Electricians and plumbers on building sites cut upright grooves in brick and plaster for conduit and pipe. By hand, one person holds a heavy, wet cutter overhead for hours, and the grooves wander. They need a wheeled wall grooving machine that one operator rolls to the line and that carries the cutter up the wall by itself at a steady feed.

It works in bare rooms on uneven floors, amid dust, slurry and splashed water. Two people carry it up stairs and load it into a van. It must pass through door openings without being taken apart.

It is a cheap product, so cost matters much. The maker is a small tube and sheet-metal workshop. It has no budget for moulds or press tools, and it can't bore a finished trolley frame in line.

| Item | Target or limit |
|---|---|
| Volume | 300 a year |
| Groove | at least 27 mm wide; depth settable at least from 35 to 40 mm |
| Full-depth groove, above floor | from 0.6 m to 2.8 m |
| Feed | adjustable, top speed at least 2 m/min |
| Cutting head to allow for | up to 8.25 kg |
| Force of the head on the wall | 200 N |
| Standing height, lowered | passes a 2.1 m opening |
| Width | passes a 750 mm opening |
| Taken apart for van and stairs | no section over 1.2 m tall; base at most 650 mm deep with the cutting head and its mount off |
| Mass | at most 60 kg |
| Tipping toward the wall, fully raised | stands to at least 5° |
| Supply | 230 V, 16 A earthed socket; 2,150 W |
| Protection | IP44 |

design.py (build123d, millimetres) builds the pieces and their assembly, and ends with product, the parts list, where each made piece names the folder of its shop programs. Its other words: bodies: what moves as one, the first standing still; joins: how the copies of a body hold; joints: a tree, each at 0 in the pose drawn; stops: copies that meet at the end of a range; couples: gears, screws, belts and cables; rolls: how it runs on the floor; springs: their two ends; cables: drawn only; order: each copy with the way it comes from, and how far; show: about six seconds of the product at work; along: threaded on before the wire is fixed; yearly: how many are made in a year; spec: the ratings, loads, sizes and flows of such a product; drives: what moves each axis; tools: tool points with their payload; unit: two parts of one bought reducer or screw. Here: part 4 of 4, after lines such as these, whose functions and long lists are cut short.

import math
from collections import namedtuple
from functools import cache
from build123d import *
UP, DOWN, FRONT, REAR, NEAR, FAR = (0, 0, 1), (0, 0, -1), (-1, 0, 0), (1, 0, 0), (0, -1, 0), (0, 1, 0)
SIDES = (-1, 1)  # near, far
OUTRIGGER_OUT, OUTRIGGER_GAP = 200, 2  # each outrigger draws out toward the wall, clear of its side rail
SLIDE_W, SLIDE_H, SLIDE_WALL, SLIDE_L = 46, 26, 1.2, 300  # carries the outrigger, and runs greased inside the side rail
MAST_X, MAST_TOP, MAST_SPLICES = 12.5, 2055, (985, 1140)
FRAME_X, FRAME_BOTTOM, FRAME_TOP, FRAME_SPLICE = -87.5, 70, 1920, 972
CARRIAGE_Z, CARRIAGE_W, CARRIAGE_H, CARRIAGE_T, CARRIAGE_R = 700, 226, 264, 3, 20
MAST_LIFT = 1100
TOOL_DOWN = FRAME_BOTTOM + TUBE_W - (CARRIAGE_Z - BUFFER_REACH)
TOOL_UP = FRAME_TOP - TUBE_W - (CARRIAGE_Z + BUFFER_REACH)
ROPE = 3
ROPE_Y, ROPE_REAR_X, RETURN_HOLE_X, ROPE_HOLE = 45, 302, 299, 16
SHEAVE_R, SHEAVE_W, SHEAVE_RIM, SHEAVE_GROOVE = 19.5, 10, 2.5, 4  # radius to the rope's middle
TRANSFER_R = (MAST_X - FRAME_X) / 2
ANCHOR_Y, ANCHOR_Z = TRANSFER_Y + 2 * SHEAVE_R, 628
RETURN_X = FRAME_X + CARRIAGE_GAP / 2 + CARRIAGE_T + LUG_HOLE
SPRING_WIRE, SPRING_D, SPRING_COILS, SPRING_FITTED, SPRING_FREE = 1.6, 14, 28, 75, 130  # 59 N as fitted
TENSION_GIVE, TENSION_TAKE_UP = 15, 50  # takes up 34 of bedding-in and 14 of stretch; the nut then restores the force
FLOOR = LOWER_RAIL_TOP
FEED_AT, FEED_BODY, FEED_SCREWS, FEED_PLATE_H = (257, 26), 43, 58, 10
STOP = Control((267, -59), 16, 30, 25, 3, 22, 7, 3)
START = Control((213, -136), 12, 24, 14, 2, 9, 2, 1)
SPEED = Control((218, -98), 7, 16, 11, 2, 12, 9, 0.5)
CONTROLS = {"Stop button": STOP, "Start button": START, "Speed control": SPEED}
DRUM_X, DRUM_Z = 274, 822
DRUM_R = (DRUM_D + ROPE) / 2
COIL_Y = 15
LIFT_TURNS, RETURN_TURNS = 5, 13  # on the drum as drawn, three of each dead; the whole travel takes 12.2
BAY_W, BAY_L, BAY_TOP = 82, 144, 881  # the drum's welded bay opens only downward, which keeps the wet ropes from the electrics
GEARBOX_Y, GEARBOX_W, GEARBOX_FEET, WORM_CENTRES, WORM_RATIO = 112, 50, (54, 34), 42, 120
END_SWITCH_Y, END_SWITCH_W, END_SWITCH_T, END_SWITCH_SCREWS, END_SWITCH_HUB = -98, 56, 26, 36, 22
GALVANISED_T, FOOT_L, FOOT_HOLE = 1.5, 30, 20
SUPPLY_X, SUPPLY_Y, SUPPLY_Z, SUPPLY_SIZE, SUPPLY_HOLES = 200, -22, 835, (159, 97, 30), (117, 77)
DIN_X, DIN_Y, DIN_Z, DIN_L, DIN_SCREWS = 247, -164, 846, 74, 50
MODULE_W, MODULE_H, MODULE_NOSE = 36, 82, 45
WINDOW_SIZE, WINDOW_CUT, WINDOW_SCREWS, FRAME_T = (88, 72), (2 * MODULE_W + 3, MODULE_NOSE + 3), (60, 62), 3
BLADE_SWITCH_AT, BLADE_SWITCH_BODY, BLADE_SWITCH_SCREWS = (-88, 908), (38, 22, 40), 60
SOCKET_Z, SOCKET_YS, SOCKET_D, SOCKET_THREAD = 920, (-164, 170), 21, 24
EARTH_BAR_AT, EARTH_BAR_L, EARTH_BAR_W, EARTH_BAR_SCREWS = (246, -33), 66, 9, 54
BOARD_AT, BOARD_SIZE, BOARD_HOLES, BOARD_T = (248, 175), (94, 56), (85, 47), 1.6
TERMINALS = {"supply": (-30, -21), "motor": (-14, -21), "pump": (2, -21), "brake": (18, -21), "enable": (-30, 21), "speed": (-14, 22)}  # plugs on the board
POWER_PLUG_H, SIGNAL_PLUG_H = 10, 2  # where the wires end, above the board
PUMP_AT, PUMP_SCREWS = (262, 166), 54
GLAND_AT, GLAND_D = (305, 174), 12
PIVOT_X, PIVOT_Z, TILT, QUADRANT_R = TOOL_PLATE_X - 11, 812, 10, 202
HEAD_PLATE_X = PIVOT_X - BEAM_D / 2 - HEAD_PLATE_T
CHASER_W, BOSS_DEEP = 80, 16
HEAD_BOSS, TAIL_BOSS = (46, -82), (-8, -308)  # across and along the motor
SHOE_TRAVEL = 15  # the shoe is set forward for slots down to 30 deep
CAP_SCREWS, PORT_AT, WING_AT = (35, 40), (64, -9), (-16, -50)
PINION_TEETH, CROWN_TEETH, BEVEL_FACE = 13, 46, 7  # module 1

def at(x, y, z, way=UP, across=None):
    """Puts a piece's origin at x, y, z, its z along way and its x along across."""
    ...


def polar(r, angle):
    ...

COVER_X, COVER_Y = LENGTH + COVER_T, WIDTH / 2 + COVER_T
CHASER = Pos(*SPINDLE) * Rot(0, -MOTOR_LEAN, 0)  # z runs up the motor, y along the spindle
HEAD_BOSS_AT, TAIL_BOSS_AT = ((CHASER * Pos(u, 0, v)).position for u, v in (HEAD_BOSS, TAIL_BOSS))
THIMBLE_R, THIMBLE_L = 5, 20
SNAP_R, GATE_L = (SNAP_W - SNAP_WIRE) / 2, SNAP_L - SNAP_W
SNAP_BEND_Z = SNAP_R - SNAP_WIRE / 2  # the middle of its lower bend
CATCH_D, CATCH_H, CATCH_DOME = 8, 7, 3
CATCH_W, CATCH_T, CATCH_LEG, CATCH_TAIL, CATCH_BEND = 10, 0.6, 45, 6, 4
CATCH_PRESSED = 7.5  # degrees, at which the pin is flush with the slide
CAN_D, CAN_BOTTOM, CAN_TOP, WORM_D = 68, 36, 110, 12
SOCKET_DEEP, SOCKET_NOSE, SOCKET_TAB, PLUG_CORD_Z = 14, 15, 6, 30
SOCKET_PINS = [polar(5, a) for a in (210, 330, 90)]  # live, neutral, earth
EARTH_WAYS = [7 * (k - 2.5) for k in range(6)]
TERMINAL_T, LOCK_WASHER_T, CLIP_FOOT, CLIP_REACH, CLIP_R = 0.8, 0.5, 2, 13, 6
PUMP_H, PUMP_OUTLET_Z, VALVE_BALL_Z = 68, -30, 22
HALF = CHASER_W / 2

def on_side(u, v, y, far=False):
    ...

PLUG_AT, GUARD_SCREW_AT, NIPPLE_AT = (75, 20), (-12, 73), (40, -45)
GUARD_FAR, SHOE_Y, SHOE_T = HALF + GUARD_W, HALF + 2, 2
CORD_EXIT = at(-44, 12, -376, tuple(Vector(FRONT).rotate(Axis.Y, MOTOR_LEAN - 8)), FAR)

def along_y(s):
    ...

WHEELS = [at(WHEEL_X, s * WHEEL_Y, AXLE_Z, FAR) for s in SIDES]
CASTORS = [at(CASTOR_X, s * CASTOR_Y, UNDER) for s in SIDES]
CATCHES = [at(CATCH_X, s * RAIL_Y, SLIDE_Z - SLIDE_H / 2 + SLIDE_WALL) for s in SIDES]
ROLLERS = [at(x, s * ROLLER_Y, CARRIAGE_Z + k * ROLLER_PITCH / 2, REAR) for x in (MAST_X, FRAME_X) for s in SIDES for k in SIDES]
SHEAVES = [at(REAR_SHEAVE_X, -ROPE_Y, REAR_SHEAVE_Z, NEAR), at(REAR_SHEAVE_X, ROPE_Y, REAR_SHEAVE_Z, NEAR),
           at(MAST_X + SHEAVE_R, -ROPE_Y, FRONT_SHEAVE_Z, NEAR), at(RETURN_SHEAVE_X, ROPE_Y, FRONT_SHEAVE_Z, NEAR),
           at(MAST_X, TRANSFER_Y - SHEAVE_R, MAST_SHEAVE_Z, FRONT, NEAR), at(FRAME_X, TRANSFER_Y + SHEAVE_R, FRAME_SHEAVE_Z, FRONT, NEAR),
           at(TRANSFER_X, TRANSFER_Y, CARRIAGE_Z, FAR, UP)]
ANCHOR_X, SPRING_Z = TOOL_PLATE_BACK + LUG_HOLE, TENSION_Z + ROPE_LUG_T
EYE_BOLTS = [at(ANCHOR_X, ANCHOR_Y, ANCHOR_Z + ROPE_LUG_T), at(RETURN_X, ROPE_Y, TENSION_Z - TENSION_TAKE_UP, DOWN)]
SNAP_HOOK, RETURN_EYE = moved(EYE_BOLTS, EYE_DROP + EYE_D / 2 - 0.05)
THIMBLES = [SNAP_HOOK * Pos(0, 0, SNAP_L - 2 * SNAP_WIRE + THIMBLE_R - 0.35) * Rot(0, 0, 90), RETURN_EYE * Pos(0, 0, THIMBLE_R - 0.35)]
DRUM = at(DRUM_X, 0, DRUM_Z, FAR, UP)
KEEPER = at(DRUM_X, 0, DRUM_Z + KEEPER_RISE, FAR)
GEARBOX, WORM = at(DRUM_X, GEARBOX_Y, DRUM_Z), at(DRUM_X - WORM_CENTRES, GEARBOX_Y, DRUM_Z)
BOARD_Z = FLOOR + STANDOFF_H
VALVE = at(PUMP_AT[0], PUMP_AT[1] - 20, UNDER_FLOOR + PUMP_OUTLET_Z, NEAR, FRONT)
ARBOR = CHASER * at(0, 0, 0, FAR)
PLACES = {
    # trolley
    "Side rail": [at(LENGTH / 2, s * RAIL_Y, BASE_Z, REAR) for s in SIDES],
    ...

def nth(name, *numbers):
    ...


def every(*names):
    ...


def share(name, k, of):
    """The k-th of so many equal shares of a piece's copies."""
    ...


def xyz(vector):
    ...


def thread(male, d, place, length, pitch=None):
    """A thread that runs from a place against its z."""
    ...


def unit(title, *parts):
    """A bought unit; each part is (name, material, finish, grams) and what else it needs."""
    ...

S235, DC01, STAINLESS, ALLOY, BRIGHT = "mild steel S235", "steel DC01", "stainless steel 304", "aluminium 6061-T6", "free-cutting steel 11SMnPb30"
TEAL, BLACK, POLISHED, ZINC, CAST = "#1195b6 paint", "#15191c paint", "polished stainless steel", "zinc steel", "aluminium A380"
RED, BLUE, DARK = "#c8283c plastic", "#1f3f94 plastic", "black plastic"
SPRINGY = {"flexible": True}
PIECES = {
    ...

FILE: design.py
    **unit("residual-current circuit breaker with overcurrent trip, 2-pole, 230 V 16 A 30 mA, rail clip", ("Breaker", "PA6", "light grey plastic", 190)),
    **unit("contactor 3-pole 25 A, coil 230 V, rail clip", ("Contactor", "PA6", "light grey plastic", 200)),
    **unit("round panel inlet, 3-pole, 16 A 250 V, screw coupling, IP68",
           ("Mains inlet", "PA6", DARK, 22, {"threads": [thread(True, SOCKET_D, at(0, 0, 0), SOCKET_DEEP, 1)]}),
           ("Mains inlet nut", "PA6", DARK, 1, {"threads": [thread(False, SOCKET_D, at(0, 0, 3), 3, 1)]})),
    **unit("round panel outlet, 3-pole, 16 A 250 V, screw coupling, IP68",
           ("Chaser outlet", "PA6", DARK, 24, {"threads": [thread(True, SOCKET_D, at(0, 0, 0), SOCKET_DEEP, 1),
                                                           thread(True, SOCKET_THREAD, at(0, 0, SOCKET_NOSE), SOCKET_NOSE - FRAME_T, 2)]}),
           ("Chaser outlet nut", "PA6", DARK, 1, {"threads": [thread(False, SOCKET_D, at(0, 0, 3), 3, 1)]})),
    **unit("round angled cord plug, 3-pole, 16 A 250 V, screw coupling, cord grip, IP68",
           ("Cord plug", "PA6", DARK, 36, {"threads": [thread(False, SOCKET_THREAD, at(0, 0, SOCKET_NOSE), SOCKET_NOSE - FRAME_T - 1, 2)]})),
    **unit("sealed window with clear flap for 4 rail modules, IP65", ("Breaker window", "PC", "clear", 32)),
    **unit("no-volt release switch, on and off buttons, 2-pole, 16 A 250 V, IP55", ("Blade switch", "PA6", DARK, 75)),
    **unit("brass earth bar, 6 ways for 4 mm2", ("Earth bar", "brass", "brass", 40)),
    **unit("rotary cam switch 16 A, 1-0-2, three poles and a contact closed at 0, plate 56 x 72 with gasket, IP65",
           ("Feed switch", "PA6", "#d4505a plastic", 125), ("Feed knob", "PA6", RED, 10)),
    **unit("emergency stop button 16 mm, 22 mm head, latching, twist release, 1 NC, 3 A 250 V, IP65",
           ("Stop button", "PA6", RED, 10, {"threads": [thread(True, STOP.barrel, at(0, 0, 0), 12, 1)]}), ("Stop button head", "PA6", RED, 3),
           ("Stop button nut", "PA6", DARK, 1, {"threads": [thread(False, STOP.barrel, at(0, 0, 3), 3, 1)]})),
    **unit("panel push button 12 mm, momentary, raised, 2 A 250 V, IP65",
           ("Start button", STAINLESS, "stainless steel", 8, {"threads": [thread(True, START.barrel, at(0, 0, 0), 12, 0.75)]}),
           ("Start button head", STAINLESS, "stainless steel", 1.5),
           ("Start button nut", "brass", "nickel", 2, {"threads": [thread(False, START.barrel, at(0, 0, 3), 3, 0.75)]})),
    **unit("sealed rotary potentiometer 10k linear, M7, with knob, IP65",
           ("Speed control", "brass", "nickel", 5, {"threads": [thread(True, SPEED.barrel, at(0, 0, 0), 8, 0.75)]}),
           ("Speed control head", "aluminium", "aluminium", 3),
           ("Speed control nut", "brass", "nickel", 1, {"threads": [thread(False, SPEED.barrel, at(0, 0, 3), 3, 0.75)]})),
    **unit("bare ring cable lug M4, 1.5 mm2", ("Earth lug", "copper, tinned", "tin", 0.8)),
    **unit("toothed lock washer DIN 6797 A for M4", ("Earth lock washer", ZINC, ZINC, 0.12)),
    **unit("nylon cable clamp, P shape, for 8 mm, M4 screw", ("P-clip", "PA6", DARK, 0.9, SPRINGY)),
    **unit("self-priming diaphragm water pump 24 V 10 W, 2 l/min, with pressure switch", ("Water pump", "PP", DARK, 190, {"threads": [thread(False, 13, at(0, -20, PUMP_OUTLET_Z, NEAR), 10, 1.337)]})),
    **unit("mini ball valve G1/4 male to 6 mm hose, T handle, 15 bar",
           ("Water valve", "brass", "nickel", 60, {"threads": [thread(True, 13, at(0, 0, 0), 8, 1.337)]}), ("Valve handle", "aluminium", "#c8283c paint", 9)),
    **unit("wall chaser, universal motor 230 V 2000 W, bevel gearbox 13:46, 6500 rpm, five 150 mm diamond blades",
           ("Chaser gear case", CAST, "aluminium", 1050, {"threads": [thread(False, 8, at(HEAD_BOSS[0], s * HALF, HEAD_BOSS[1], along_y(s)), BOSS_DEEP) for s in SIDES]}),
           ("Chaser body", "PA6-GF30", BLUE, 620, {"threads": [thread(False, 6, at(TAIL_BOSS[0], s * HALF, TAIL_BOSS[1], along_y(s)), BOSS_DEEP) for s in SIDES]}),
           ("Chaser cap", CAST, "aluminium", 40), ("Chaser spindle plate", CAST, "aluminium", 70), ("Chaser guard", CAST, "aluminium", 225),
           ("Chaser guard cover", CAST, "aluminium", 85), ("Chaser switch", "PA6", DARK, 9),
           ("Chaser shoe", "steel", "#3a3d40 paint", 380), ("Chaser grip", "PA6", DARK, 60), ("Chaser tail", "PA6", "#8d8880 plastic", 65),
           ("Chaser wing screw", "steel", ZINC, 15), ("Chaser cap screw", "steel", "blackened steel", 2), ("Chaser guard screw", "steel", ZINC, 2),
           ("Chaser plug screw", "steel", "blackened steel", 1.5), ("Chaser body screw", "steel", "blackened steel", 5),
           ("Chaser brush cover", "PA6", "#2c3440 plastic", 3), ("Chaser brush holder", "brass", "brass", 10), ("Chaser brush", "carbon", "dark grey", 4),
           ("Chaser field", "steel", "copper", 1150), ("Chaser armature", "steel", "copper", 1150), ("Chaser fan", "PA6", DARK, 20),
           ("Chaser soft start", "PA6", DARK, 30), ("Chaser pinion bearing", "steel", "steel", 37), ("Chaser end bearing", "steel", "steel", 12),
           ("Chaser spindle bearing", "steel", "steel", 45), ("Chaser felt seal", "felt", "grey", 0.5), ("Chaser spindle", "steel", "steel", 200),
           ("Chaser crown wheel", "steel", "steel", 80), ("Blade core", "steel", "#2a62b8 paint", 110), ("Blade rim", "steel", "#a4a8ac steel", 95),
           ("Blade spacer", "steel", "steel", 37), ("Blade nut", "steel", "blackened steel", 48)),
}

CHASER_ROTOR = every("Chaser armature", "Chaser fan")
CHASER_ARBOR = every("Chaser spindle", "Chaser crown wheel", "Blade core", "Blade rim", "Blade spacer", "Blade nut")
CHASER_ALL = every(*[name for name in PLACES if PIECES[name].get("bought", "").startswith("wall chaser")])
GEARMOTOR = every(*[name for name in PLACES if PIECES[name].get("bought", "").startswith("worm gearbox")])
MAST_SHEAVE, FRAME_SHEAVE, TRANSFER_SHEAVE = 4, 5, 6  # among SHEAVES
SHEAVE_COPIES = every("Sheave", "Transfer sheave")


def sheave_pin(k):
    return nth("Sheave inner ring", k + 1) + share("Sheave bush", k, 7) + nth("Sheave bolt", k + 1) + nth("Sheave nut", k + 1)


def roller_pins(k):
    return [copy for name in ("Roller axle", "Roller ring", "Roller inner ring", "Roller screw") for copy in share(name, k, 2)]


BODIES = {
    "trolley": every("Side rail"),
    "moving frame": every("Frame lower upright", "Frame upper upright", "Frame spacer", "Nut bar", "Spacer plug", "Frame screw", "Near frame bracket",
                          "Frame bracket", "Bracket gusset", "Mast carriage plate", "Mast carriage back", "Transfer cheek")
    + nth("Cross bar", 2, 3) + share("Splice spigot", 2, 3) + share("Latch", 2, 3) + share("Latch catch", 2, 3)
    + nth("Top cheek", 3, 4) + sheave_pin(FRAME_SHEAVE) + sheave_pin(TRANSFER_SHEAVE) + roller_pins(0)
    + ["Carriage lug-1", "Buffer-3", "Buffer nut-3", "Guard pin-5"],
    "tool carriage": every("Tool carriage plate", "Tool carriage strap", "Tool carriage cheek", "Pivot lug", "Quadrant", "Tilt pin", "Tilt pin nut")
    + roller_pins(1) + every("Carriage lug")[1:] + every("Buffer")[3:] + every("Buffer nut")[3:]
    + every("Rope lug", "Anchor eye", "Snap hook", "Snap hook gate", "Tension spring", "Tension sleeve") + ["Eye nut-1", "Thimble-1", "Ferrule-1"],
    "tensioner": ["Eye bolt-1", "Eye nut-2", "Spring washer-1", "Thimble-2", "Ferrule-2"],
    "head": every("Tool beam", "Tool plate", "Plate screw", "Upper arm", "Lower arm", "Head screw", "Tail screw", "Clamp screw", "Clamp washer")
    + nth("P-clip", 2, 3) + every("Clip screw") + nth("Clip nut", 2, 3)
    + [copy for copy in CHASER_ALL if copy not in CHASER_ROTOR + CHASER_ARBOR + every("Chaser shoe")],
    "spindle": CHASER_ARBOR, "armature": CHASER_ROTOR, "shoe": every("Chaser shoe"),
    "drum": every("Drum shaft", "Drum barrel", "Drum flange", "Lift rope coil", "Return rope coil", "Drum key", "Drum spacer",
                  "Flange bearing ring", "Flange bearing grub", "End switch hub", "Worm wheel"),
    "worm": every("Winch rotor"),
    **{f"roller {k + 1}": nth("Roller", k + 1) + share("Roller outer ring", k, 8) for k in range(8)},
    **{f"sheave {k + 1}": [copy] + nth("Sheave outer ring", k + 1) for k, copy in enumerate(SHEAVE_COPIES)},
    **{f"wheel {k + 1}": nth("Tyre", k + 1) + nth("Rim", k + 1) + share("Wheel bearing", k, 2) for k in range(2)},
    **{f"outrigger {k}": [f"{name}-{k}" for name in ("Outrigger", "Outrigger slide", "Outrigger knee", "Catch spring", "Castor head", "Castor nut")] for k in (1, 2)},
    **{name.lower() + f" {k}": nth(name, k) for name in ("Catch pin", "Castor fork", "Castor wheel") for k in (1, 2)},
    **{name.lower(): nth(name, 1) for name in ("Keeper roller", "Feed knob", "Valve handle", "Stop button head", "Start button head", "Speed control head")},
}


def joined(how, first, second):
    """Pairs in order; a shorter list gives each of its copies to several of the other."""
    count = max(len(first), len(second))
    return [[first[k * len(first) // count], second[k * len(second) // count], how] for k in range(count)]


def welds(*pairs):
    return [join for pair in pairs for join in joined("weld", *[every(p) if isinstance(p, str) else p for p in pair])]


BELOW_SPLICES = every("Mast lower upright", "Mast extension", "Frame lower upright")
ABOVE_SPLICES = every("Mast extension", "Mast upper upright", "Frame upper upright")
BRACKETS = every("Near frame bracket", "Frame bracket")
JOINS = [
    *welds(("Rear member", "Side rail"), ("Front member", "Side rail"), ("Middle bar", "Side rail"),
           ("Outrigger knee", "Outrigger"), ("Outrigger slide", "Outrigger knee"),
           ("Front post", "Side rail"), ("Rear post", "Side rail"), ("Top rail", "Front post"), ("Top rail", "Rear post"),
           ("Lower rail", "Front post"), ("Lower rail", "Rear post"), ("Mast stub", "Front post"), ("Mast stub", "Top rail"),
           ("Foot lug", "Front member"), ("Mast lug", "Mast stub"), ("Brace", ["Front post-1", "Rear post-1"]),
           ("Grip socket", ["Rear post-1"]), ("Axle lug", "Side rail"), ("Axle", "Axle lug"),
           (nth("Base cheek", 1, 2, 3, 4), "Rear member"), (nth("Base cheek", 5, 6), "Front member"), ("Return cheek", "Front member"),
           ("Tray", "Lower rail"), ("Tray", "Rear post"), ("Tray", "Top rail"), ("Drum flange", "Drum barrel"), ("Lid rib", "Lid"),
           (every("Drum hood", "Bay side", "Winch cheek", "Bay wall"), "Tray"), (every("Bay side", "Winch cheek", "Bay wall"), "Drum hood"), (every("Winch cheek", "Bay wall"), "Bay side"),
           (["Cross bar-1"], "Mast upper upright"), (["Cross bar-2"], "Frame upper upright"), (["Cross bar-3"], "Frame lower upright"),
           ("Splice spigot", BELOW_SPLICES), ("Latch catch", BELOW_SPLICES), ("Latch", ABOVE_SPLICES),
           ("Top cheek", nth("Cross bar", 1, 2)), ("Top stop plate", ["Cross bar-1"]), ("Top stop", "Top stop plate"),
           ("Stop lug", "Mast lower upright"), ("Cord hook", ["Mast upper upright-2"]), ("Frame spacer", "Frame lower upright"),
           (BRACKETS + every("Transfer cheek") + ["Carriage lug-1"], "Mast carriage plate"), ("Bracket gusset", BRACKETS),
           (every("Pivot lug", "Quadrant") + nth("Carriage lug", 2, 3, 4, 5) + ["Rope lug-1"], "Tool carriage plate"),
           (["Rope lug-2"], "Tool carriage cheek"), (every("Upper arm", "Lower arm"), "Tool plate")),
    *joined("snap", every("Catch spring"), every("Outrigger slide")),
    *joined("crimp", every("Rivet nut"), every("Mast lower upright")),
    *joined("press", every("Spacer plug"), every("Frame spacer")),
    *joined("press", every("Sheave outer ring"), SHEAVE_COPIES),
    *joined("press", every("Sheave bush"), every("Sheave inner ring")),
    *joined("press", every("Roller outer ring"), every("Roller")),
    *joined("press", every("Guard pin"), every("Base cheek", "Return cheek", "Transfer cheek")),
    *joined("press", every("Clinch nut"), every("Supply bracket", "Rail bracket")),
    # the thimble is sprung open to pass the eye; the rope's end round it is drawn as part of it
    *joined("linked", every("Snap hook", "Thimble"), every("Anchor eye", "Snap hook", "Eye bolt")),
    *joined("linked", every("Lift rope coil", "Return rope coil"), every("Drum barrel")),
    *joined("clamp", every("Breaker", "Contactor"), every("DIN rail")),  # each has its own spring clip
    *joined("glue", every("Lid gasket", "Bay seal"), every("Lid", "Bay wall")),
]


def joint(name, kind, on, place, axis=None, moves=None, **more):
    """The axis is the place's z, if none is given."""
    return {"name": name, "type": kind, "on": on, "moves": moves or name, "at": xyz(place.position),
            "axis": list(axis) if axis else [round(v, 6) for v in Plane(place).z_dir], **more}


# One rope works both lifts. It first raises the tool carriage; once that meets its upper buffers, the moving frame goes up with it.
# The winch's self-locking worm and spring brake hold both. The return rope pulls the tool carriage down; the frame follows it by its own weight.
SHEAVES_ON = ["trolley"] * 5 + ["moving frame"] * 2

JOINTS = [
    # the worm holds the mast lift through the drum and the lift rope
    joint("mast lift", "slide", "trolley", at(MAST_X, 0, CARRIAGE_Z), moves="moving frame", range=[0, MAST_LIFT], holds_by=["Gearbox case-1", "Worm wheel-1"]),
    joint("tool lift", "slide", "moving frame", at(FRAME_X, 0, CARRIAGE_Z), moves="tool carriage", range=[TOOL_DOWN, TOOL_UP]),
    joint("head tilt", "hinge", "tool carriage", at(PIVOT_X, 0, PIVOT_Z, FAR), moves="head", range=[0, TILT], holds_by=["Tool beam-1", "Quadrant-1"]),
    joint("spindle", "hinge", "head", ARBOR), joint("armature", "hinge", "head", CHASER),
    joint("shoe", "slide", "head", CHASER * on_side(*WING_AT, 0) * Rot(0, -90, 0), range=[0, SHOE_TRAVEL], holds_by=["Chaser wing screw-1", "Chaser shoe-1"]),
    joint("drum", "hinge", "trolley", DRUM, NEAR), joint("worm", "hinge", "trolley", WORM), joint("keeper roller", "hinge", "trolley", KEEPER),
    joint("tensioner", "slide", "tool carriage", EYE_BOLTS[1], UP, range=[-TENSION_GIVE, TENSION_TAKE_UP], holds_by="load"),
    *[joint(f"roller {k + 1}", "hinge", "moving frame" if k < 4 else "tool carriage", p) for k, p in enumerate(ROLLERS)],
    *[joint(f"sheave {k + 1}", "hinge", SHEAVES_ON[k], p) for k, p in enumerate(SHEAVES)],
    *[joint(f"wheel {k + 1}", "hinge", "trolley", p) for k, p in enumerate(WHEELS)],
    # the catch snaps in by itself at the end of the travel; pressed again there, it lets the slide right out
    *[joint(f"outrigger {k + 1}", "slide", "trolley", p, FRONT, range=[0, OUTRIGGER_OUT], after={f"catch pin {k + 1}": CATCH_PRESSED},
            holds_by=[f"Catch pin-{k + 1}", f"Side rail-{k + 1}"], comes_out=True) for k, p in enumerate(PLACES["Outrigger slide"])],
    *[joint(f"catch pin {k + 1}", "hinge", f"outrigger {k + 1}", p * Pos(-CATCH_LEG, 0, 0), NEAR, range=[0, CATCH_PRESSED], flexes=f"Catch spring-{k + 1}")
      for k, p in enumerate(CATCHES)],
    *[joint(f"castor fork {k + 1}", "hinge", f"outrigger {k + 1}", p) for k, p in enumerate(CASTORS)],
    *[joint(f"castor wheel {k + 1}", "hinge", f"castor fork {k + 1}", p) for k, p in enumerate(PLACES["Castor wheel"])],
    joint("feed knob", "hinge", "trolley", PLACES["Feed knob"][0], range=[-60, 60]),
    joint("speed control head", "hinge", "trolley", PLACES["Speed control head"][0], range=[-150, 150]),
    joint("stop button head", "slide", "trolley", PLACES["Stop button head"][0], DOWN, range=[0, STOP.gap]),
    joint("start button head", "slide", "trolley", PLACES["Start button head"][0], DOWN, range=[0, START.gap]),
    joint("valve handle", "hinge", "trolley", VALVE * at(0, 0, VALVE_BALL_Z, REAR), range=[0, 90]),
]


def put(way, travel, *copies):
    return {"put": [copy for group in copies for copy in ([group] if isinstance(group, str) else group)], "from": xyz(way), "travel": travel}


def fit(name, *numbers, travel=30):
    """Each copy goes in along its own z axis; those that come the same way go in together."""
    ways = {}
    for n in numbers or range(1, len(PLACES[name]) + 1):
        ways.setdefault(tuple(xyz(Plane(PLACES[name][n - 1]).z_dir)), []).append(f"{name}-{n}")
    return [put(way, travel, copies) for way, copies in ways.items()]


def by_sides(name, travel):
    return [put(along_y(s), travel, share(name, k, 2)) for k, s in enumerate(SIDES)]


def group(name, *steps):
    return {"group": name, "steps": list(steps)}


def start(*copies):
    return {"put": list(copies)}


def sheave_steps(k, way):
    """The sheave is built on the bench, slid into its fork and bolted."""
    name, axis = f"sheave set {k + 1}", Plane(SHEAVES[k]).z_dir
    return [group(name, start(SHEAVE_COPIES[k]), put(axis, 15, nth("Sheave inner ring", k + 1), nth("Sheave outer ring", k + 1)),
                  *fit("Sheave bush", 2 * k + 1, 2 * k + 2, travel=15)),
            put(way, 45 if k < TRANSFER_SHEAVE else 100, "@" + name), *fit("Sheave bolt", k + 1), *fit("Sheave nut", k + 1, travel=12)]


def outrigger_steps(n, inward):
    """Welded, coated and given its castor on the bench, it goes into the side rail. The catch is squeezed and pushed in from the rear until it snaps."""
    return [group(f"outrigger set {n}", start(f"Outrigger-{n}"), put(inward, 20, f"Outrigger knee-{n}"), put(REAR, 60, f"Outrigger slide-{n}"),
                  put(FRONT, 70, f"Castor nut-{n}"), put(DOWN, 20, f"Castor head-{n}", f"Castor fork-{n}", f"Castor wheel-{n}")),
            put(FRONT, SLIDE_L + 10, f"@outrigger set {n}"), {"put": [f"Catch spring-{n}", f"Catch pin-{n}"], "path": [[0, 0, CATCH_H], [100, 0, 0]]}]


def roller_group(k):
    rings = [nth("Roller inner ring", n) + nth("Roller outer ring", n) for n in (2 * k + 1, 2 * k + 2)]
    return group(f"roller set {k + 1}", start(f"Roller-{k + 1}"), put(FRONT, 15, rings[0]), put(REAR, 15, rings[1]),
                 put(FRONT, 45, f"Roller axle-{k + 1}"), put(REAR, 10, f"Roller ring-{k + 1}"))


def latches(name, *splices):
    return fit(name, *[4 * k + n for k in splices for n in (1, 2, 3, 4)], travel=20)


def hooked(*splices):
    """Each latch is hooked over its catch and drawn tight."""
    # it is welded to its upper section on the bench, before that is set on, and is drawn shut in one piece
    return [{"put": nth("Latch", *[4 * k + n + m for k in splices for m in (0, 2)]), "path": [[0, 0, -2], [20 * s, 0, 0]]} for n, s in zip((1, 2), SIDES)]


def earth_steps(n):
    return [*fit("Earth stud", n), *fit("Earth lock washer", n, travel=12), *fit("Earth lug", n, travel=12), *fit("Earth nut", n, travel=12)]


def clip_steps(screw, *numbers):
    return fit("P-clip", *numbers, travel=15) + fit(screw) + fit("Clip nut", *numbers, travel=12)


def buffers(*numbers):
    return fit("Buffer", *numbers, travel=15) + fit("Buffer nut", *numbers, travel=12)


# Painted weldments are coated before anything is screwed to them.
# Machine screws without a lock nut are set with medium threadlocker. The cover's laps and the corner strips are bedded in sealant.
# The flange bearing is screwed down last, where the shaft lies in the gearbox.
ORDER = [
    start("Side rail-1"), put(FAR, 30, "Rear member-1", "Middle bar-1"), put(FAR, 30, "Side rail-2"), put(DOWN, 30, "Front member-1"),
    put(UP, 30, every("Front post", "Rear post")), put(NEAR, 30, "Brace-1"), *by_sides("Lower rail", 30),
    put(FRONT, 140, "Tray-1"), put(UP, 30, every("Top rail")), put(UP, 30, every("Mast stub")), put(REAR, 30, every("Foot lug", "Mast lug")),
    group("bay", start("Drum hood-1"), put(REAR, 20, "Bay side-1"), put(NEAR, 20, "Winch cheek-1"), put(FAR, 20, "Bay wall-1")), put(UP, 200, "@bay"),
    put(REAR, 60, "Grip socket-1"), put(DOWN, 30, every("Axle lug", "Base cheek")),
    put(FRONT, 40, every("Return cheek")), put(NEAR, 610, "Axle-1"),
    *by_sides("Axle spacer", 90), *[put(along_y(s), 70, BODIES[f"wheel {k + 1}"]) for k, s in enumerate(SIDES)], *by_sides("Axle circlip", 10),
    *outrigger_steps(1, FAR), *outrigger_steps(2, NEAR),
    put(REAR, 45, "Grip-1"), *fit("Grip screw"),
    *[step for k in range(4) for step in sheave_steps(k, DOWN) + fit("Guard pin", k + 1, travel=20)],
    # winch
    group("keeper", start("Keeper roller-1"), put(FAR, 140, "Keeper pin-1")), put(DOWN, 120, "@keeper"), *fit("Keeper screw", travel=20),
    group("drum", start("Drum barrel-1"), *by_sides("Drum flange", 30),
          {"put": ["Lift rope coil-1"], "in_place": "wound"}, {"put": ["Return rope coil-1"], "in_place": "wound"}),
    put(DOWN, 100, "@drum"), group("shaft", start("Drum shaft-1"), put(UP, 10, nth("Drum key", 1, 2))), put(FAR, 260, "@shaft"), *by_sides("Drum spacer", 70),
    put(FAR, 65, "Bay seal-1"), put(UP, 10, "Drum key-3"), {"put": GEARMOTOR, "path": [[0, 58, 0], [0, 0, 200]]}, *fit("Gearbox screw"),
    put(NEAR, 40, every("Flange bearing", "Flange bearing ring", "Flange bearing grub")), *fit("Bearing screw", travel=20),
    put(NEAR, 20, "End switch-1", "End switch hub-1"), *fit("Floor screw", 5, 6), put(DOWN, 20, "Rope plate-1"), *fit("Rope plate screw"),
    # mast and carriages
    group("mast foot", start(*every("Mast lower upright")), put(UP, 60, nth("Splice spigot", 1, 2)),
          *latches("Latch catch", 0), put(UP, 20, every("Stop lug")), *fit("Rivet nut"), *buffers(1, 2)),
    put(FRONT, 80, "@mast foot"), *fit("Mast screw"),
    *[roller_group(k) for k in range(8)],
    group("frame foot", start("Cross bar-3"), put(UP, 60, every("Frame lower upright")), put(REAR, 20, every("Frame spacer")),
          put(UP, 60, nth("Splice spigot", 5, 6)), *latches("Latch catch", 2), put(DOWN, 20, every("Spacer plug")), put(UP, 150, every("Nut bar"))),
    *[group(f"bracket {k + 1}", start(BRACKETS[k]), put(REAR, 20, share("Bracket gusset", k, 2))) for k, s in enumerate(SIDES)],
    group("mast carriage", start("Mast carriage plate-1"), put(FRONT, 20, "@bracket 1"), put(FRONT, 20, "@bracket 2"), put(FRONT, 20, every("Transfer cheek")),
          put(REAR, 20, "Carriage lug-1"), *buffers(3), *sheave_steps(TRANSFER_SHEAVE, FRONT), *fit("Guard pin", 5, travel=20),
          put(REAR, 20, [f"@roller set {n}" for n in (1, 2, 3, 4)]), *fit("Roller screw", 1, 3, 5, 7),
          put(REAR, 20, "Mast carriage back-1"), *fit("Roller screw", 2, 4, 6, 8), put(FRONT, 60, "@frame foot"), *fit("Frame screw", travel=22)),
    put(UP, 1000, "@mast carriage"),
    group("anchor", start("Snap hook-1", "Snap hook gate-1"),
          {"put": ["Anchor eye-1"], "turn": {"at": xyz((SNAP_HOOK * Pos(0, 0, SNAP_BEND_Z)).position), "axis": [1, 0, 0], "angle": 90},
           "path": [[0, 0, GATE_L / 2], [0, 30, 0]], "aside": {"Snap hook gate-1": [20, 0, 0]}}),
    group("far cheek", start("Tool carriage cheek-1"), put(REAR, 20, "Rope lug-2")),
    group("tool carriage", start("Tool carriage plate-1"), put(FRONT, 20, every("Pivot lug", "Quadrant")), put(REAR, 20, nth("Carriage lug", 2, 3, 4, 5), "Rope lug-1"),
          *buffers(4, 5, 6, 7), put(UP, 25, "@anchor"), put(DOWN, 15, "Eye nut-1"),
          put(REAR, 20, [f"@roller set {n}" for n in (5, 6, 7, 8)]), *fit("Roller screw", 9, 11, 13, 15),
          put(REAR, 20, "Tool carriage strap-1"), put(REAR, 20, "@far cheek"), *fit("Roller screw", 10, 12, 14, 16),
          put(DOWN, 110, "Eye bolt-1"), put(UP, 100, "Tension sleeve-1"), put(UP, 100, "Tension spring-1"), put(UP, 30, "Spring washer-1"), put(UP, 30, "Eye nut-2"),
          {"put": every("Thimble"), "in_place": "opened"}, *fit("Ferrule", travel=15)),
    put(UP, 500, "@tool carriage"),
    group("extensions", start(*every("Mast extension")), put(UP, 60, nth("Splice spigot", 3, 4)), *latches("Latch catch", 1)), put(UP, 105, "@extensions"),
    group("mast top", start("Cross bar-1"), put(DOWN, 60, every("Mast upper upright")), put(DOWN, 20, nth("Top cheek", 1, 2), "Top stop plate-1"),
          put(FRONT, 20, "Top stop-1"), put(FAR, 20, "Cord hook-1"), *sheave_steps(MAST_SHEAVE, DOWN)),
    put(UP, 105, "@mast top"),
    group("frame top", start("Cross bar-2"), put(DOWN, 60, every("Frame upper upright")), put(DOWN, 20, nth("Top cheek", 3, 4)), *sheave_steps(FRAME_SHEAVE, DOWN)),
    put(UP, 105, "@frame top"), *hooked(0, 1, 2),
    # head
    put(FRONT, 60, "Tool beam-1"), *fit("Tilt pin", travel=50), *fit("Tilt pin nut"), *fit("Clamp washer"), *fit("Clamp screw"),
    group("tool bracket", start("Tool plate-1"), put(FRONT, 20, every("Upper arm", "Lower arm")), *clip_steps("Clip screw", 2, 3)),
    put(FRONT, 30, "@tool bracket"), *fit("Plate screw"),
    group("chaser", start(*CHASER_ALL)), put(FRONT, 160, "@chaser"), *fit("Head screw", travel=20), *fit("Tail screw", travel=20),
    # electrics
    group("supply", start("Supply bracket-1"), put(UP, 10, nth("Clinch nut", 1, 2)), put(REAR, 40, "Power supply-1"), *fit("Supply screw")),
    put(UP, 200, "@supply"),
    group("switchgear", start("Rail bracket-1"), put(UP, 10, nth("Clinch nut", 3, 4)), put(REAR, 20, "DIN rail-1"), *fit("Rail screw"),
          put(NEAR, 50, "Breaker-1"), put(FAR, 50, "Contactor-1")),
    put(UP, 200, "@switchgear"), *fit("Floor screw", 1, 2, 3, 4), put(DOWN, 20, "Water pump-1"), *fit("Pump screw"), put(NEAR, 15, "Water valve-1", "Valve handle-1"),
    *fit("Gland", travel=15), *fit("Gland nut", travel=15), *fit("Standoff", travel=10), *fit("Standoff nut", travel=80), put(UP, 200, "Speed board-1"), *fit("Board screw"),
    put(UP, 100, "Earth bar-1"), *fit("Earth bar screw"), *earth_steps(1),
    group("cover", start("Cover-1"), put(REAR, 45, "Mains inlet-1", "Chaser outlet-1", "Breaker window-1", "Blade switch-1"),
          put(FRONT, 25, "Mains inlet nut-1", "Chaser outlet nut-1"), *fit("Panel screw"), *earth_steps(3)),
    put(REAR, 140, "@cover"), *fit("Cover screw"), *by_sides("Corner strip", 30), *fit("Strip screw"),
    group("lid", start("Lid-1"), put(DOWN, 15, every("Lid rib")), put(DOWN, 15, "Lid gasket-1"), put(UP, 70, "Feed switch-1", "Feed knob-1"), *fit("Feed switch screw"),
          *[step for name in CONTROLS for step in (put(UP, 45, every(name, f"{name} head")), put(DOWN, 45, every(f"{name} nut")))],
          *earth_steps(2), *clip_steps("Lid clip screw", 1)),
    put(UP, 70, "@lid"), *fit("Lid screw"), put(REAR, 25, "Cord plug-1"),
]


def cable(d, finish, *corners, r=None):
    """Straight runs between corners, bent at three and a bit diameters. A corner is (x, y, z), and the body it goes with if not the trolley."""
    points, bodies = [Vector(c[:3]) for c in corners], [c[3] if len(c) > 3 else "trolley" for c in corners]
    ways = [(b - a).normalized() for a, b in zip(points, points[1:])]
    through = [(bodies[0], points[0], ways[0])]
    for body, corner, before, after in zip(bodies[1:], points[1:], ways, ways[1:]):
        cut = (r or 3.3 * d) * math.tan(math.radians(before.get_angle(after) / 2))
        through += [(body, corner - before * cut, before), (body, corner + after * cut, after)]
    through.append((bodies[-1], points[-1], ways[-1]))
    return {"d": d, "finish": finish, "through": [[body, xyz(point), xyz(way)] for body, point, way in through]}


def over(k, body, *angles):
    """Where a rope lies on a sheave; it runs the way in which the angles go."""
    r, sense = TRANSFER_R if k == TRANSFER_SHEAVE else SHEAVE_R, 90 if angles[1] > angles[0] else -90
    plane = Plane(SHEAVES[k])
    return [[body, xyz(plane.from_local_coords(polar(r, a))), xyz(plane.from_local_coords(polar(1, a + sense)) - plane.origin)] for a in angles]


def rope(start_at, *runs):
    """From the drum, down to the base."""
    way = (Vector(runs[0][0][1]) - Vector(start_at)).normalized()
    leaving = [["drum", list(start_at), xyz(way)], ["trolley", xyz(Vector(start_at) + way * (DRUM_Z - FLOOR)), xyz(way)]]
    return {"d": ROPE, "finish": "stainless steel", "through": leaving + [point for run in runs for point in run]}


def on(body, *corners):
    return [(*corner, body) for corner in corners]


ROPE_ENDS = [xyz((p * Pos(0, 0, THIMBLE_L)).position) for p in THIMBLES]
LIFT_ROPE = rope((DRUM_X + DRUM_R, -COIL_Y - (LIFT_TURNS - 0.5) * ROPE, DRUM_Z), over(0, "trolley", 0, -45, -84), over(2, "trolley", -84, -135, -180),
                 over(MAST_SHEAVE, "trolley", 0, 60, 120, 180), over(TRANSFER_SHEAVE, "moving frame", 90, 135, 180, 225, 270),
                 over(FRAME_SHEAVE, "moving frame", 0, 60, 120, 180),
                 [["tool carriage", [ANCHOR_X, ANCHOR_Y, ROPE_ENDS[0][2] + 45], DOWN], ["tool carriage", ROPE_ENDS[0], DOWN]])
RETURN_ROPE = rope((DRUM_X - DRUM_R, COIL_Y + (RETURN_TURNS - 0.5) * ROPE, DRUM_Z), over(1, "trolley", 4, -45, -85), over(3, "trolley", -85, -135, -180),
                   [["tensioner", [RETURN_X, ROPE_Y, ROPE_ENDS[1][2] - 45], UP], ["tensioner", ROPE_ENDS[1], UP]])

LIVE, NEUTRAL, EARTH, SHEATH, HOSE = "brown plastic", "blue plastic", "#9bb52a plastic", "black rubber", "#e4e0d4 plastic"
TAB_X, MODULE_TOP, MODULE_BOTTOM, ON_BOARD = COVER_X - SOCKET_DEEP - SOCKET_TAB, DIN_Z + MODULE_H / 2, DIN_Z - MODULE_H / 2, BOARD_Z + BOARD_T
SUPPLY_SCREW_X, SUPPLY_END = SUPPLY_X + GALVANISED_T + 17, SUPPLY_Y - SUPPLY_SIZE[0] / 2 + 5
FEED_REAR, FEED_NEAR, FEED_FAR = FEED_AT[0] + FEED_BODY / 2, FEED_AT[1] - FEED_BODY / 2, FEED_AT[1] + FEED_BODY / 2


def supply_terminal(k, *way_there):
    return *way_there, (SUPPLY_SCREW_X, SUPPLY_END - 22, SUPPLY_Z + 9.5 * k), (SUPPLY_SCREW_X, SUPPLY_END, SUPPLY_Z + 9.5 * k)


def board_terminal(name, rise, off=0):
    x, y = BOARD_AT[0] + TERMINALS[name][0] + off, BOARD_AT[1] + TERMINALS[name][1]
    return (x, y, ON_BOARD + (SIGNAL_PLUG_H if name == "speed" else POWER_PLUG_H)), (x, y, rise)


def socket_pin(k, pin, x):
    """From a pin of the inlet or the outlet, straight forward to x."""
    y, z = SOCKET_YS[k] + SOCKET_PINS[pin][0], SOCKET_Z + SOCKET_PINS[pin][1]
    return (TAB_X, y, z), (x, y, z)


def blade_terminal(side, pole, y):
    x = COVER_X - 33 + 10 * pole
    return (x, BLADE_SWITCH_AT[0] + side * (BLADE_SWITCH_BODY[0] / 2 - 6), BLADE_SWITCH_AT[1]), (x, y, BLADE_SWITCH_AT[1])


def earth_way(k, x):
    y, z = EARTH_BAR_AT[1] + EARTH_WAYS[k], BAY_TOP + 4
    return (EARTH_BAR_AT[0] + math.copysign(EARTH_BAR_W / 2, x - EARTH_BAR_AT[0]), y, z), (x, y, z)


# Supply rails and what hangs on them:
# 230 V, 16 A from the inlet, through the 30 mA breaker and the contactor, in 1.5 mm2:
#   chaser, 2000 W, 9 A: through the blade switch, which drops out with the contactor and has to be pressed again,
#   then outlet, plug and 3 x 1.5 rubber cord to the chaser's own switch and soft start
#   24 V supply, 150 W: the feed runs with the blades still
#   contactor coil: through the emergency stop (closed), the start button and the feed switch's contact at 0, and back to neutral;
#   its third pole holds it across the last two. The stop cuts both motors, and Start alone moves neither
# 24 V, 6.5 A from the supply to the board, which takes 5.7 A at most:
#   winch motor, 2.5 A at the rated pull: the board's MOSFET, then two poles of the feed switch. The board ramps it up once the brake has lifted,
#   and trips at 5 A, the peak pull, until the feed switch has been at 0: that stops the head at a ceiling or a jam
#   enable loop: third pole of the feed switch, then the end switch's upper or lower cam, each set 10 short of the buffers;
#   it feeds the board's control side and the brake, 0.3 A
#   pump, 0.4 A
# Earth: inlet to the earth bar; from there a wire each to the outlet, the supply and the studs on tray, lid and cover.
# Water: the site's hose pushes onto the pump's suction spigot; then valve, hose and the guard's nipple.
# Grey leads have two or three cores and are drawn as one; the ties along the lower rail and at the hook are left out
CABLES = [
    LIFT_ROPE, RETURN_ROPE,
    cable(3, LIVE, *socket_pin(0, 0, 275), (275, -191, MODULE_TOP)),
    cable(3, NEUTRAL, *socket_pin(0, 1, 275), (275, -173, MODULE_TOP)),
    cable(3, LIVE, (286, -191, MODULE_BOTTOM), (286, -191, 790), (286, -155, 790), (286, -155, MODULE_BOTTOM)),
    cable(3, NEUTRAL, (276, -173, MODULE_BOTTOM), (276, -173, 790), (276, -137, 790), (276, -137, MODULE_BOTTOM)),
    cable(3, LIVE, *blade_terminal(-1, 0, -152), (284, -155, MODULE_TOP)),
    cable(3, NEUTRAL, *blade_terminal(-1, 1, -135), (293, -137, MODULE_TOP)),
    cable(3, LIVE, *blade_terminal(1, 0, -55), (288, -20, 890), (288, 135, 890), *socket_pin(1, 0, 280)[::-1]),
    cable(3, NEUTRAL, *blade_terminal(1, 1, -55), (294, -20, 890), (294, 130, 886), *socket_pin(1, 1, 276)[::-1]),
    cable(3, LIVE, *supply_terminal(3, (258, -155, MODULE_TOP), (258, -155, 902), (226, -155, 902))),
    cable(3, NEUTRAL, *supply_terminal(2, (258, -137, MODULE_TOP), (258, -137, 898), (234, -137, 898), (234, -137, 860))),
    cable(3, EARTH, *socket_pin(0, 2, 268), (268, -100, 900), *earth_way(0, 270)[::-1]),
    cable(3, EARTH, *supply_terminal(1, *earth_way(1, 226), (212, -90, 892), (208, -140, 885))),
    cable(3, EARTH, *earth_way(2, 274), (317, -62, 925), (317, -62, 930), (317, -38, 930)),
    cable(3, EARTH, *earth_way(3, 226), (200, -35, 938), (200, -11, 938)),
    cable(3, EARTH, *earth_way(4, 222), (222, 55, 925), (222, 70, 954), (222, 142, 954), (242, 142, 954)),
    cable(3, EARTH, *earth_way(5, 282), (282, 140, 890), *socket_pin(1, 2, 274)[::-1]),
    cable(2, LIVE, (268, -155, MODULE_BOTTOM), (268, -155, 795), (268, -126, 795), (268, -126, 910), (271, -59, 910), (271, -59, 923.5)),
    cable(2, LIVE, (263, -59, 923.5), (263, -59, 914), (216, -136, 914), (216, -136, 929.5)),
    cable(2, LIVE, (210, -136, 929.5), (210, -136, 906), (247, -20, 906), (247, FEED_NEAR, 906)),
    cable(2, LIVE, (255, FEED_NEAR, 906), (255, -20, 906), (266, -146, 906), (266, -146, MODULE_TOP)),
    cable(2, LIVE, (216, -135, 929.5), (216, -135, 919), (273, -142, 919), (273, -142, MODULE_TOP)),
    cable(2, LIVE, (294, -142, MODULE_BOTTOM), (294, -142, 795), (294, -126, 795), (294, -126, 897), (296, -146, 897), (296, -146, MODULE_TOP)),
    cable(2, NEUTRAL, (260, -149, MODULE_BOTTOM), (260, -149, 795), (260, -134, 795), (260, -134, MODULE_BOTTOM)),
    cable(2.5, "red plastic", *supply_terminal(-3, *board_terminal("supply", 830, -2.5), (205, 66, 830), (205, 66, 888), (201, -122, 888))),
    cable(2.5, DARK, *supply_terminal(-1, *board_terminal("supply", 834, 2.5), (209, 69, 834), (209, 69, 888), (205, -119, 888))),
    cable(5, "grey plastic", *board_terminal("motor", 830), (237, 195, 860), (237, 195, 951), (237, 150, 951), (278, 122, 938), (278, 75, 933), (270, FEED_FAR, 933)),
    cable(5, "grey plastic", (FEED_REAR, 16, 924.5), (300, 16, 924.5), (300, GEARBOX_Y, 918), (DRUM_X - WORM_CENTRES + CAN_D / 2, GEARBOX_Y, 918)),
    cable(3.5, "grey plastic", *board_terminal("enable", 830), (286, 160, 880), (293, 70, 915), (293, 36, 915), (FEED_REAR, 36, 915)),
    cable(3.5, "grey plastic", (FEED_REAR, 16, 915), (304, 16, 915), (304, -50, 888), (297, -111, 888), (294, -111, DRUM_Z + END_SWITCH_W / 2)),
    cable(3.5, "grey plastic", *board_terminal("speed", 840), (276, 160, 872), (276, 60, 895), (276, -30, 895), (SPEED.at[0], -98, 900), (*SPEED.at, 937.5)),
    cable(3.5, "grey plastic", *board_terminal("brake", 850), (277, 150, 942), (277, GEARBOX_Y, 942), (DRUM_X - WORM_CENTRES + 28, GEARBOX_Y, 942)),
    cable(3.5, "grey plastic", *board_terminal("pump", 818), (*GLAND_AT, 818), (*GLAND_AT, 735), (PUMP_AT[0] + 18, GLAND_AT[1], 735)),
    cable(8, SHEATH, (COVER_X + PLUG_CORD_Z, 208, SOCKET_Z), (COVER_X + PLUG_CORD_Z, 238, SOCKET_Z), (90, 238, 935), (40, 186, 1020), (40, 181, 1242), (-40, 186, 1242), (-35, 190, 900),
          (-53, 240, 600), (-53, 240, 180), (-76, 176, 180), *on("tool carriage", (-86, 180, 740), (-121, 180, 800)),
          *on("head", (-123, 135, 853), (-123, -48, 853), (-121, -48, 600), (-160, -60, 558), (-268, -92, 578), (-256, -36, 570), xyz((CHASER * CORD_EXIT * Pos(0, 0, 9)).position))),
    cable(8, HOSE, (PUMP_AT[0], 96, 745), (PUMP_AT[0], 69, 745), (205, 69, 763), (205, 195, 765), (50, 195, 768), (48, 192, 1020), (48, 190, 1244), (-24, 192, 1244),
          (-24, 200, 900), (-44, 252, 600), (-44, 252, 200), (-112, 190, 190), (-112, 20, 210), (-118, -70, 300), (-122, -55, 465),
          *on("head", (-225, 40, 450), (-205, 73, 575), (HEAD_PLATE_X - CLIP_R, 73, 620), (HEAD_PLATE_X - CLIP_R, 73, 740), (-220, 100, 830), xyz((CHASER * on_side(*NIPPLE_AT, GUARD_FAR + 55)).position), xyz((CHASER * on_side(*NIPPLE_AT, GUARD_FAR + 14)).position))),
]

# The motor gives 0.6 N m at 5 A; 120:1 at 35 % makes that 25 N m at the drum, 750 N, where the board trips. It is rated at half of that, at 12 rpm.
WINCH = {"by": ["Winch motor-1", "Winch rotor-1"], "rated": 375, "peak": 750, "speed": 42, "brake": True}
DEGREES_PER_MM = round(math.degrees(1 / DRUM_R), 3)

product = {
    "name": "Wall grooving machine",
    "yearly": 300,
    "pieces": PIECES,
    "bodies": BODIES,
    "joins": JOINS,
    "joints": JOINTS,
    "stops": [{"joint": "mast lift", "at": 0, "between": ["Roller-1", "Buffer-1"]},
              {"joint": "mast lift", "at": MAST_LIFT, "between": ["Buffer-3", "Top stop-1"]},
              {"joint": "tool lift", "at": TOOL_DOWN, "between": ["Buffer-4", "Cross bar-3"]},
              {"joint": "tool lift", "at": TOOL_UP, "between": ["Buffer-6", "Cross bar-2"]},
              {"joint": "head tilt", "at": 0, "between": ["Clamp screw-1", "Quadrant-1"]},
              {"joint": "head tilt", "at": TILT, "between": ["Clamp screw-1", "Quadrant-1"]},
              {"joint": "shoe", "at": 0, "between": ["Chaser shoe-1", "Chaser gear case-1"]},
              {"joint": "shoe", "at": SHOE_TRAVEL, "between": ["Chaser shoe-1", "Chaser wing screw-1"]},
              *[{"joint": f"outrigger {n}", "at": 0, "between": [f"Outrigger knee-{n}", f"Side rail-{n}"]} for n in (1, 2)],
              {"joint": "tensioner", "at": TENSION_TAKE_UP, "between": ["Eye bolt-1", "Rope lug-2"]},
              {"joint": "tensioner", "at": -TENSION_GIVE, "between": ["Spring washer-1", "Tension sleeve-1"]}],
    "couples": [{"follows": "armature", "drive": "spindle", "ratio": CROWN_TEETH / PINION_TEETH, "between": ["Chaser armature-1", "Chaser crown wheel-1"], "unit": True},
                {"follows": "worm", "drive": "drum", "ratio": WORM_RATIO, "between": ["Winch rotor-1", "Worm wheel-1"], "unit": True},
                # the drum turns by the sum of both lifts, which go one after the other
                *[{"follows": "drum", "drive": lift, "ratio": DEGREES_PER_MM, "cable": True} for lift in ("mast lift", "tool lift")],
                *[{"follows": f"roller {k + 1}", "drive": "mast lift" if k < 4 else "tool lift", "between": [f"Roller-{k + 1}", BELOW_SPLICES[k // 2 + 2 * (k > 3)]],
                   "friction": True} for k in range(8)]],
    "springs": [{"copy": "Tension spring-1", "from": ["tool carriage", [RETURN_X, ROPE_Y, SPRING_Z]], "to": ["tensioner", [RETURN_X, ROPE_Y, SPRING_Z + SPRING_FITTED]]}],
    # The outriggers are pushed in only for carrying and storage. Both are drawn out until they latch before the machine is rolled or raised.
    "rolls": {"along": list(REAR), "wheels": [[f"wheel {n}", f"Tyre-{n}"] for n in (1, 2)] + [[f"castor wheel {n}", f"Castor wheel-{n}"] for n in (1, 2)]},
    "drives": [{"joint": "tool lift", **WINCH},
               {"joint": "spindle", "by": ["Chaser field-1", "Chaser armature-1"], "rated": 2, "peak": 3, "speed": 39000, "brake": False}],
    "tools": [{"on": "Tool plate-1", "at": xyz(HEAD_BOSS_AT), "payload_kg": 8.25}],
    "cables": CABLES,
    "order": ORDER,
    "show": [*[{"move": {f"{name} {n}": to for n in (1, 2)}, "seconds": seconds}
               for name, to, seconds in (("catch pin", CATCH_PRESSED, 0.1), ("outrigger", OUTRIGGER_OUT, 0.6), ("catch pin", 0, 0.1))],
             {"move": {"head tilt": TILT, "tool lift": TOOL_DOWN}, "seconds": 1},
             {"move": {"roll": -100, "spindle": 720, "feed knob": 60}, "seconds": 0.8},
             {"move": {"tool lift": TOOL_UP, "spindle": 3240}, "seconds": 2, "steady": True},
             {"move": {"mast lift": MAST_LIFT, "spindle": 5040}, "seconds": 1.5, "steady": True},
             {"move": {"feed knob": -60}, "seconds": 0.3}, {"move": {"mast lift": 0}, "seconds": 0.7}, {"move": {"tool lift": 0}, "seconds": 0.6},
             {"move": {"roll": 0, "head tilt": 0, "feed knob": 0}, "seconds": 0.6}],
    "spec": {"grams": 53000,
             "size": [None, None, MAST_TOP], "volts": 230, "watts": 2150, "ip": 44,
             "loads": [{"on": "Chaser shoe-1", "newtons": 200, "way": list(REAR)},  # the wall, against the operator's push
                       {"on": "Anchor eye-1", "newtons": WINCH["rated"], "way": list(UP)}],
             "work": [{"drive": "mast lift", "by": "motor", "out": "mast lift", "travel": MAST_LIFT, "rated": WINCH["rated"]}]},
}
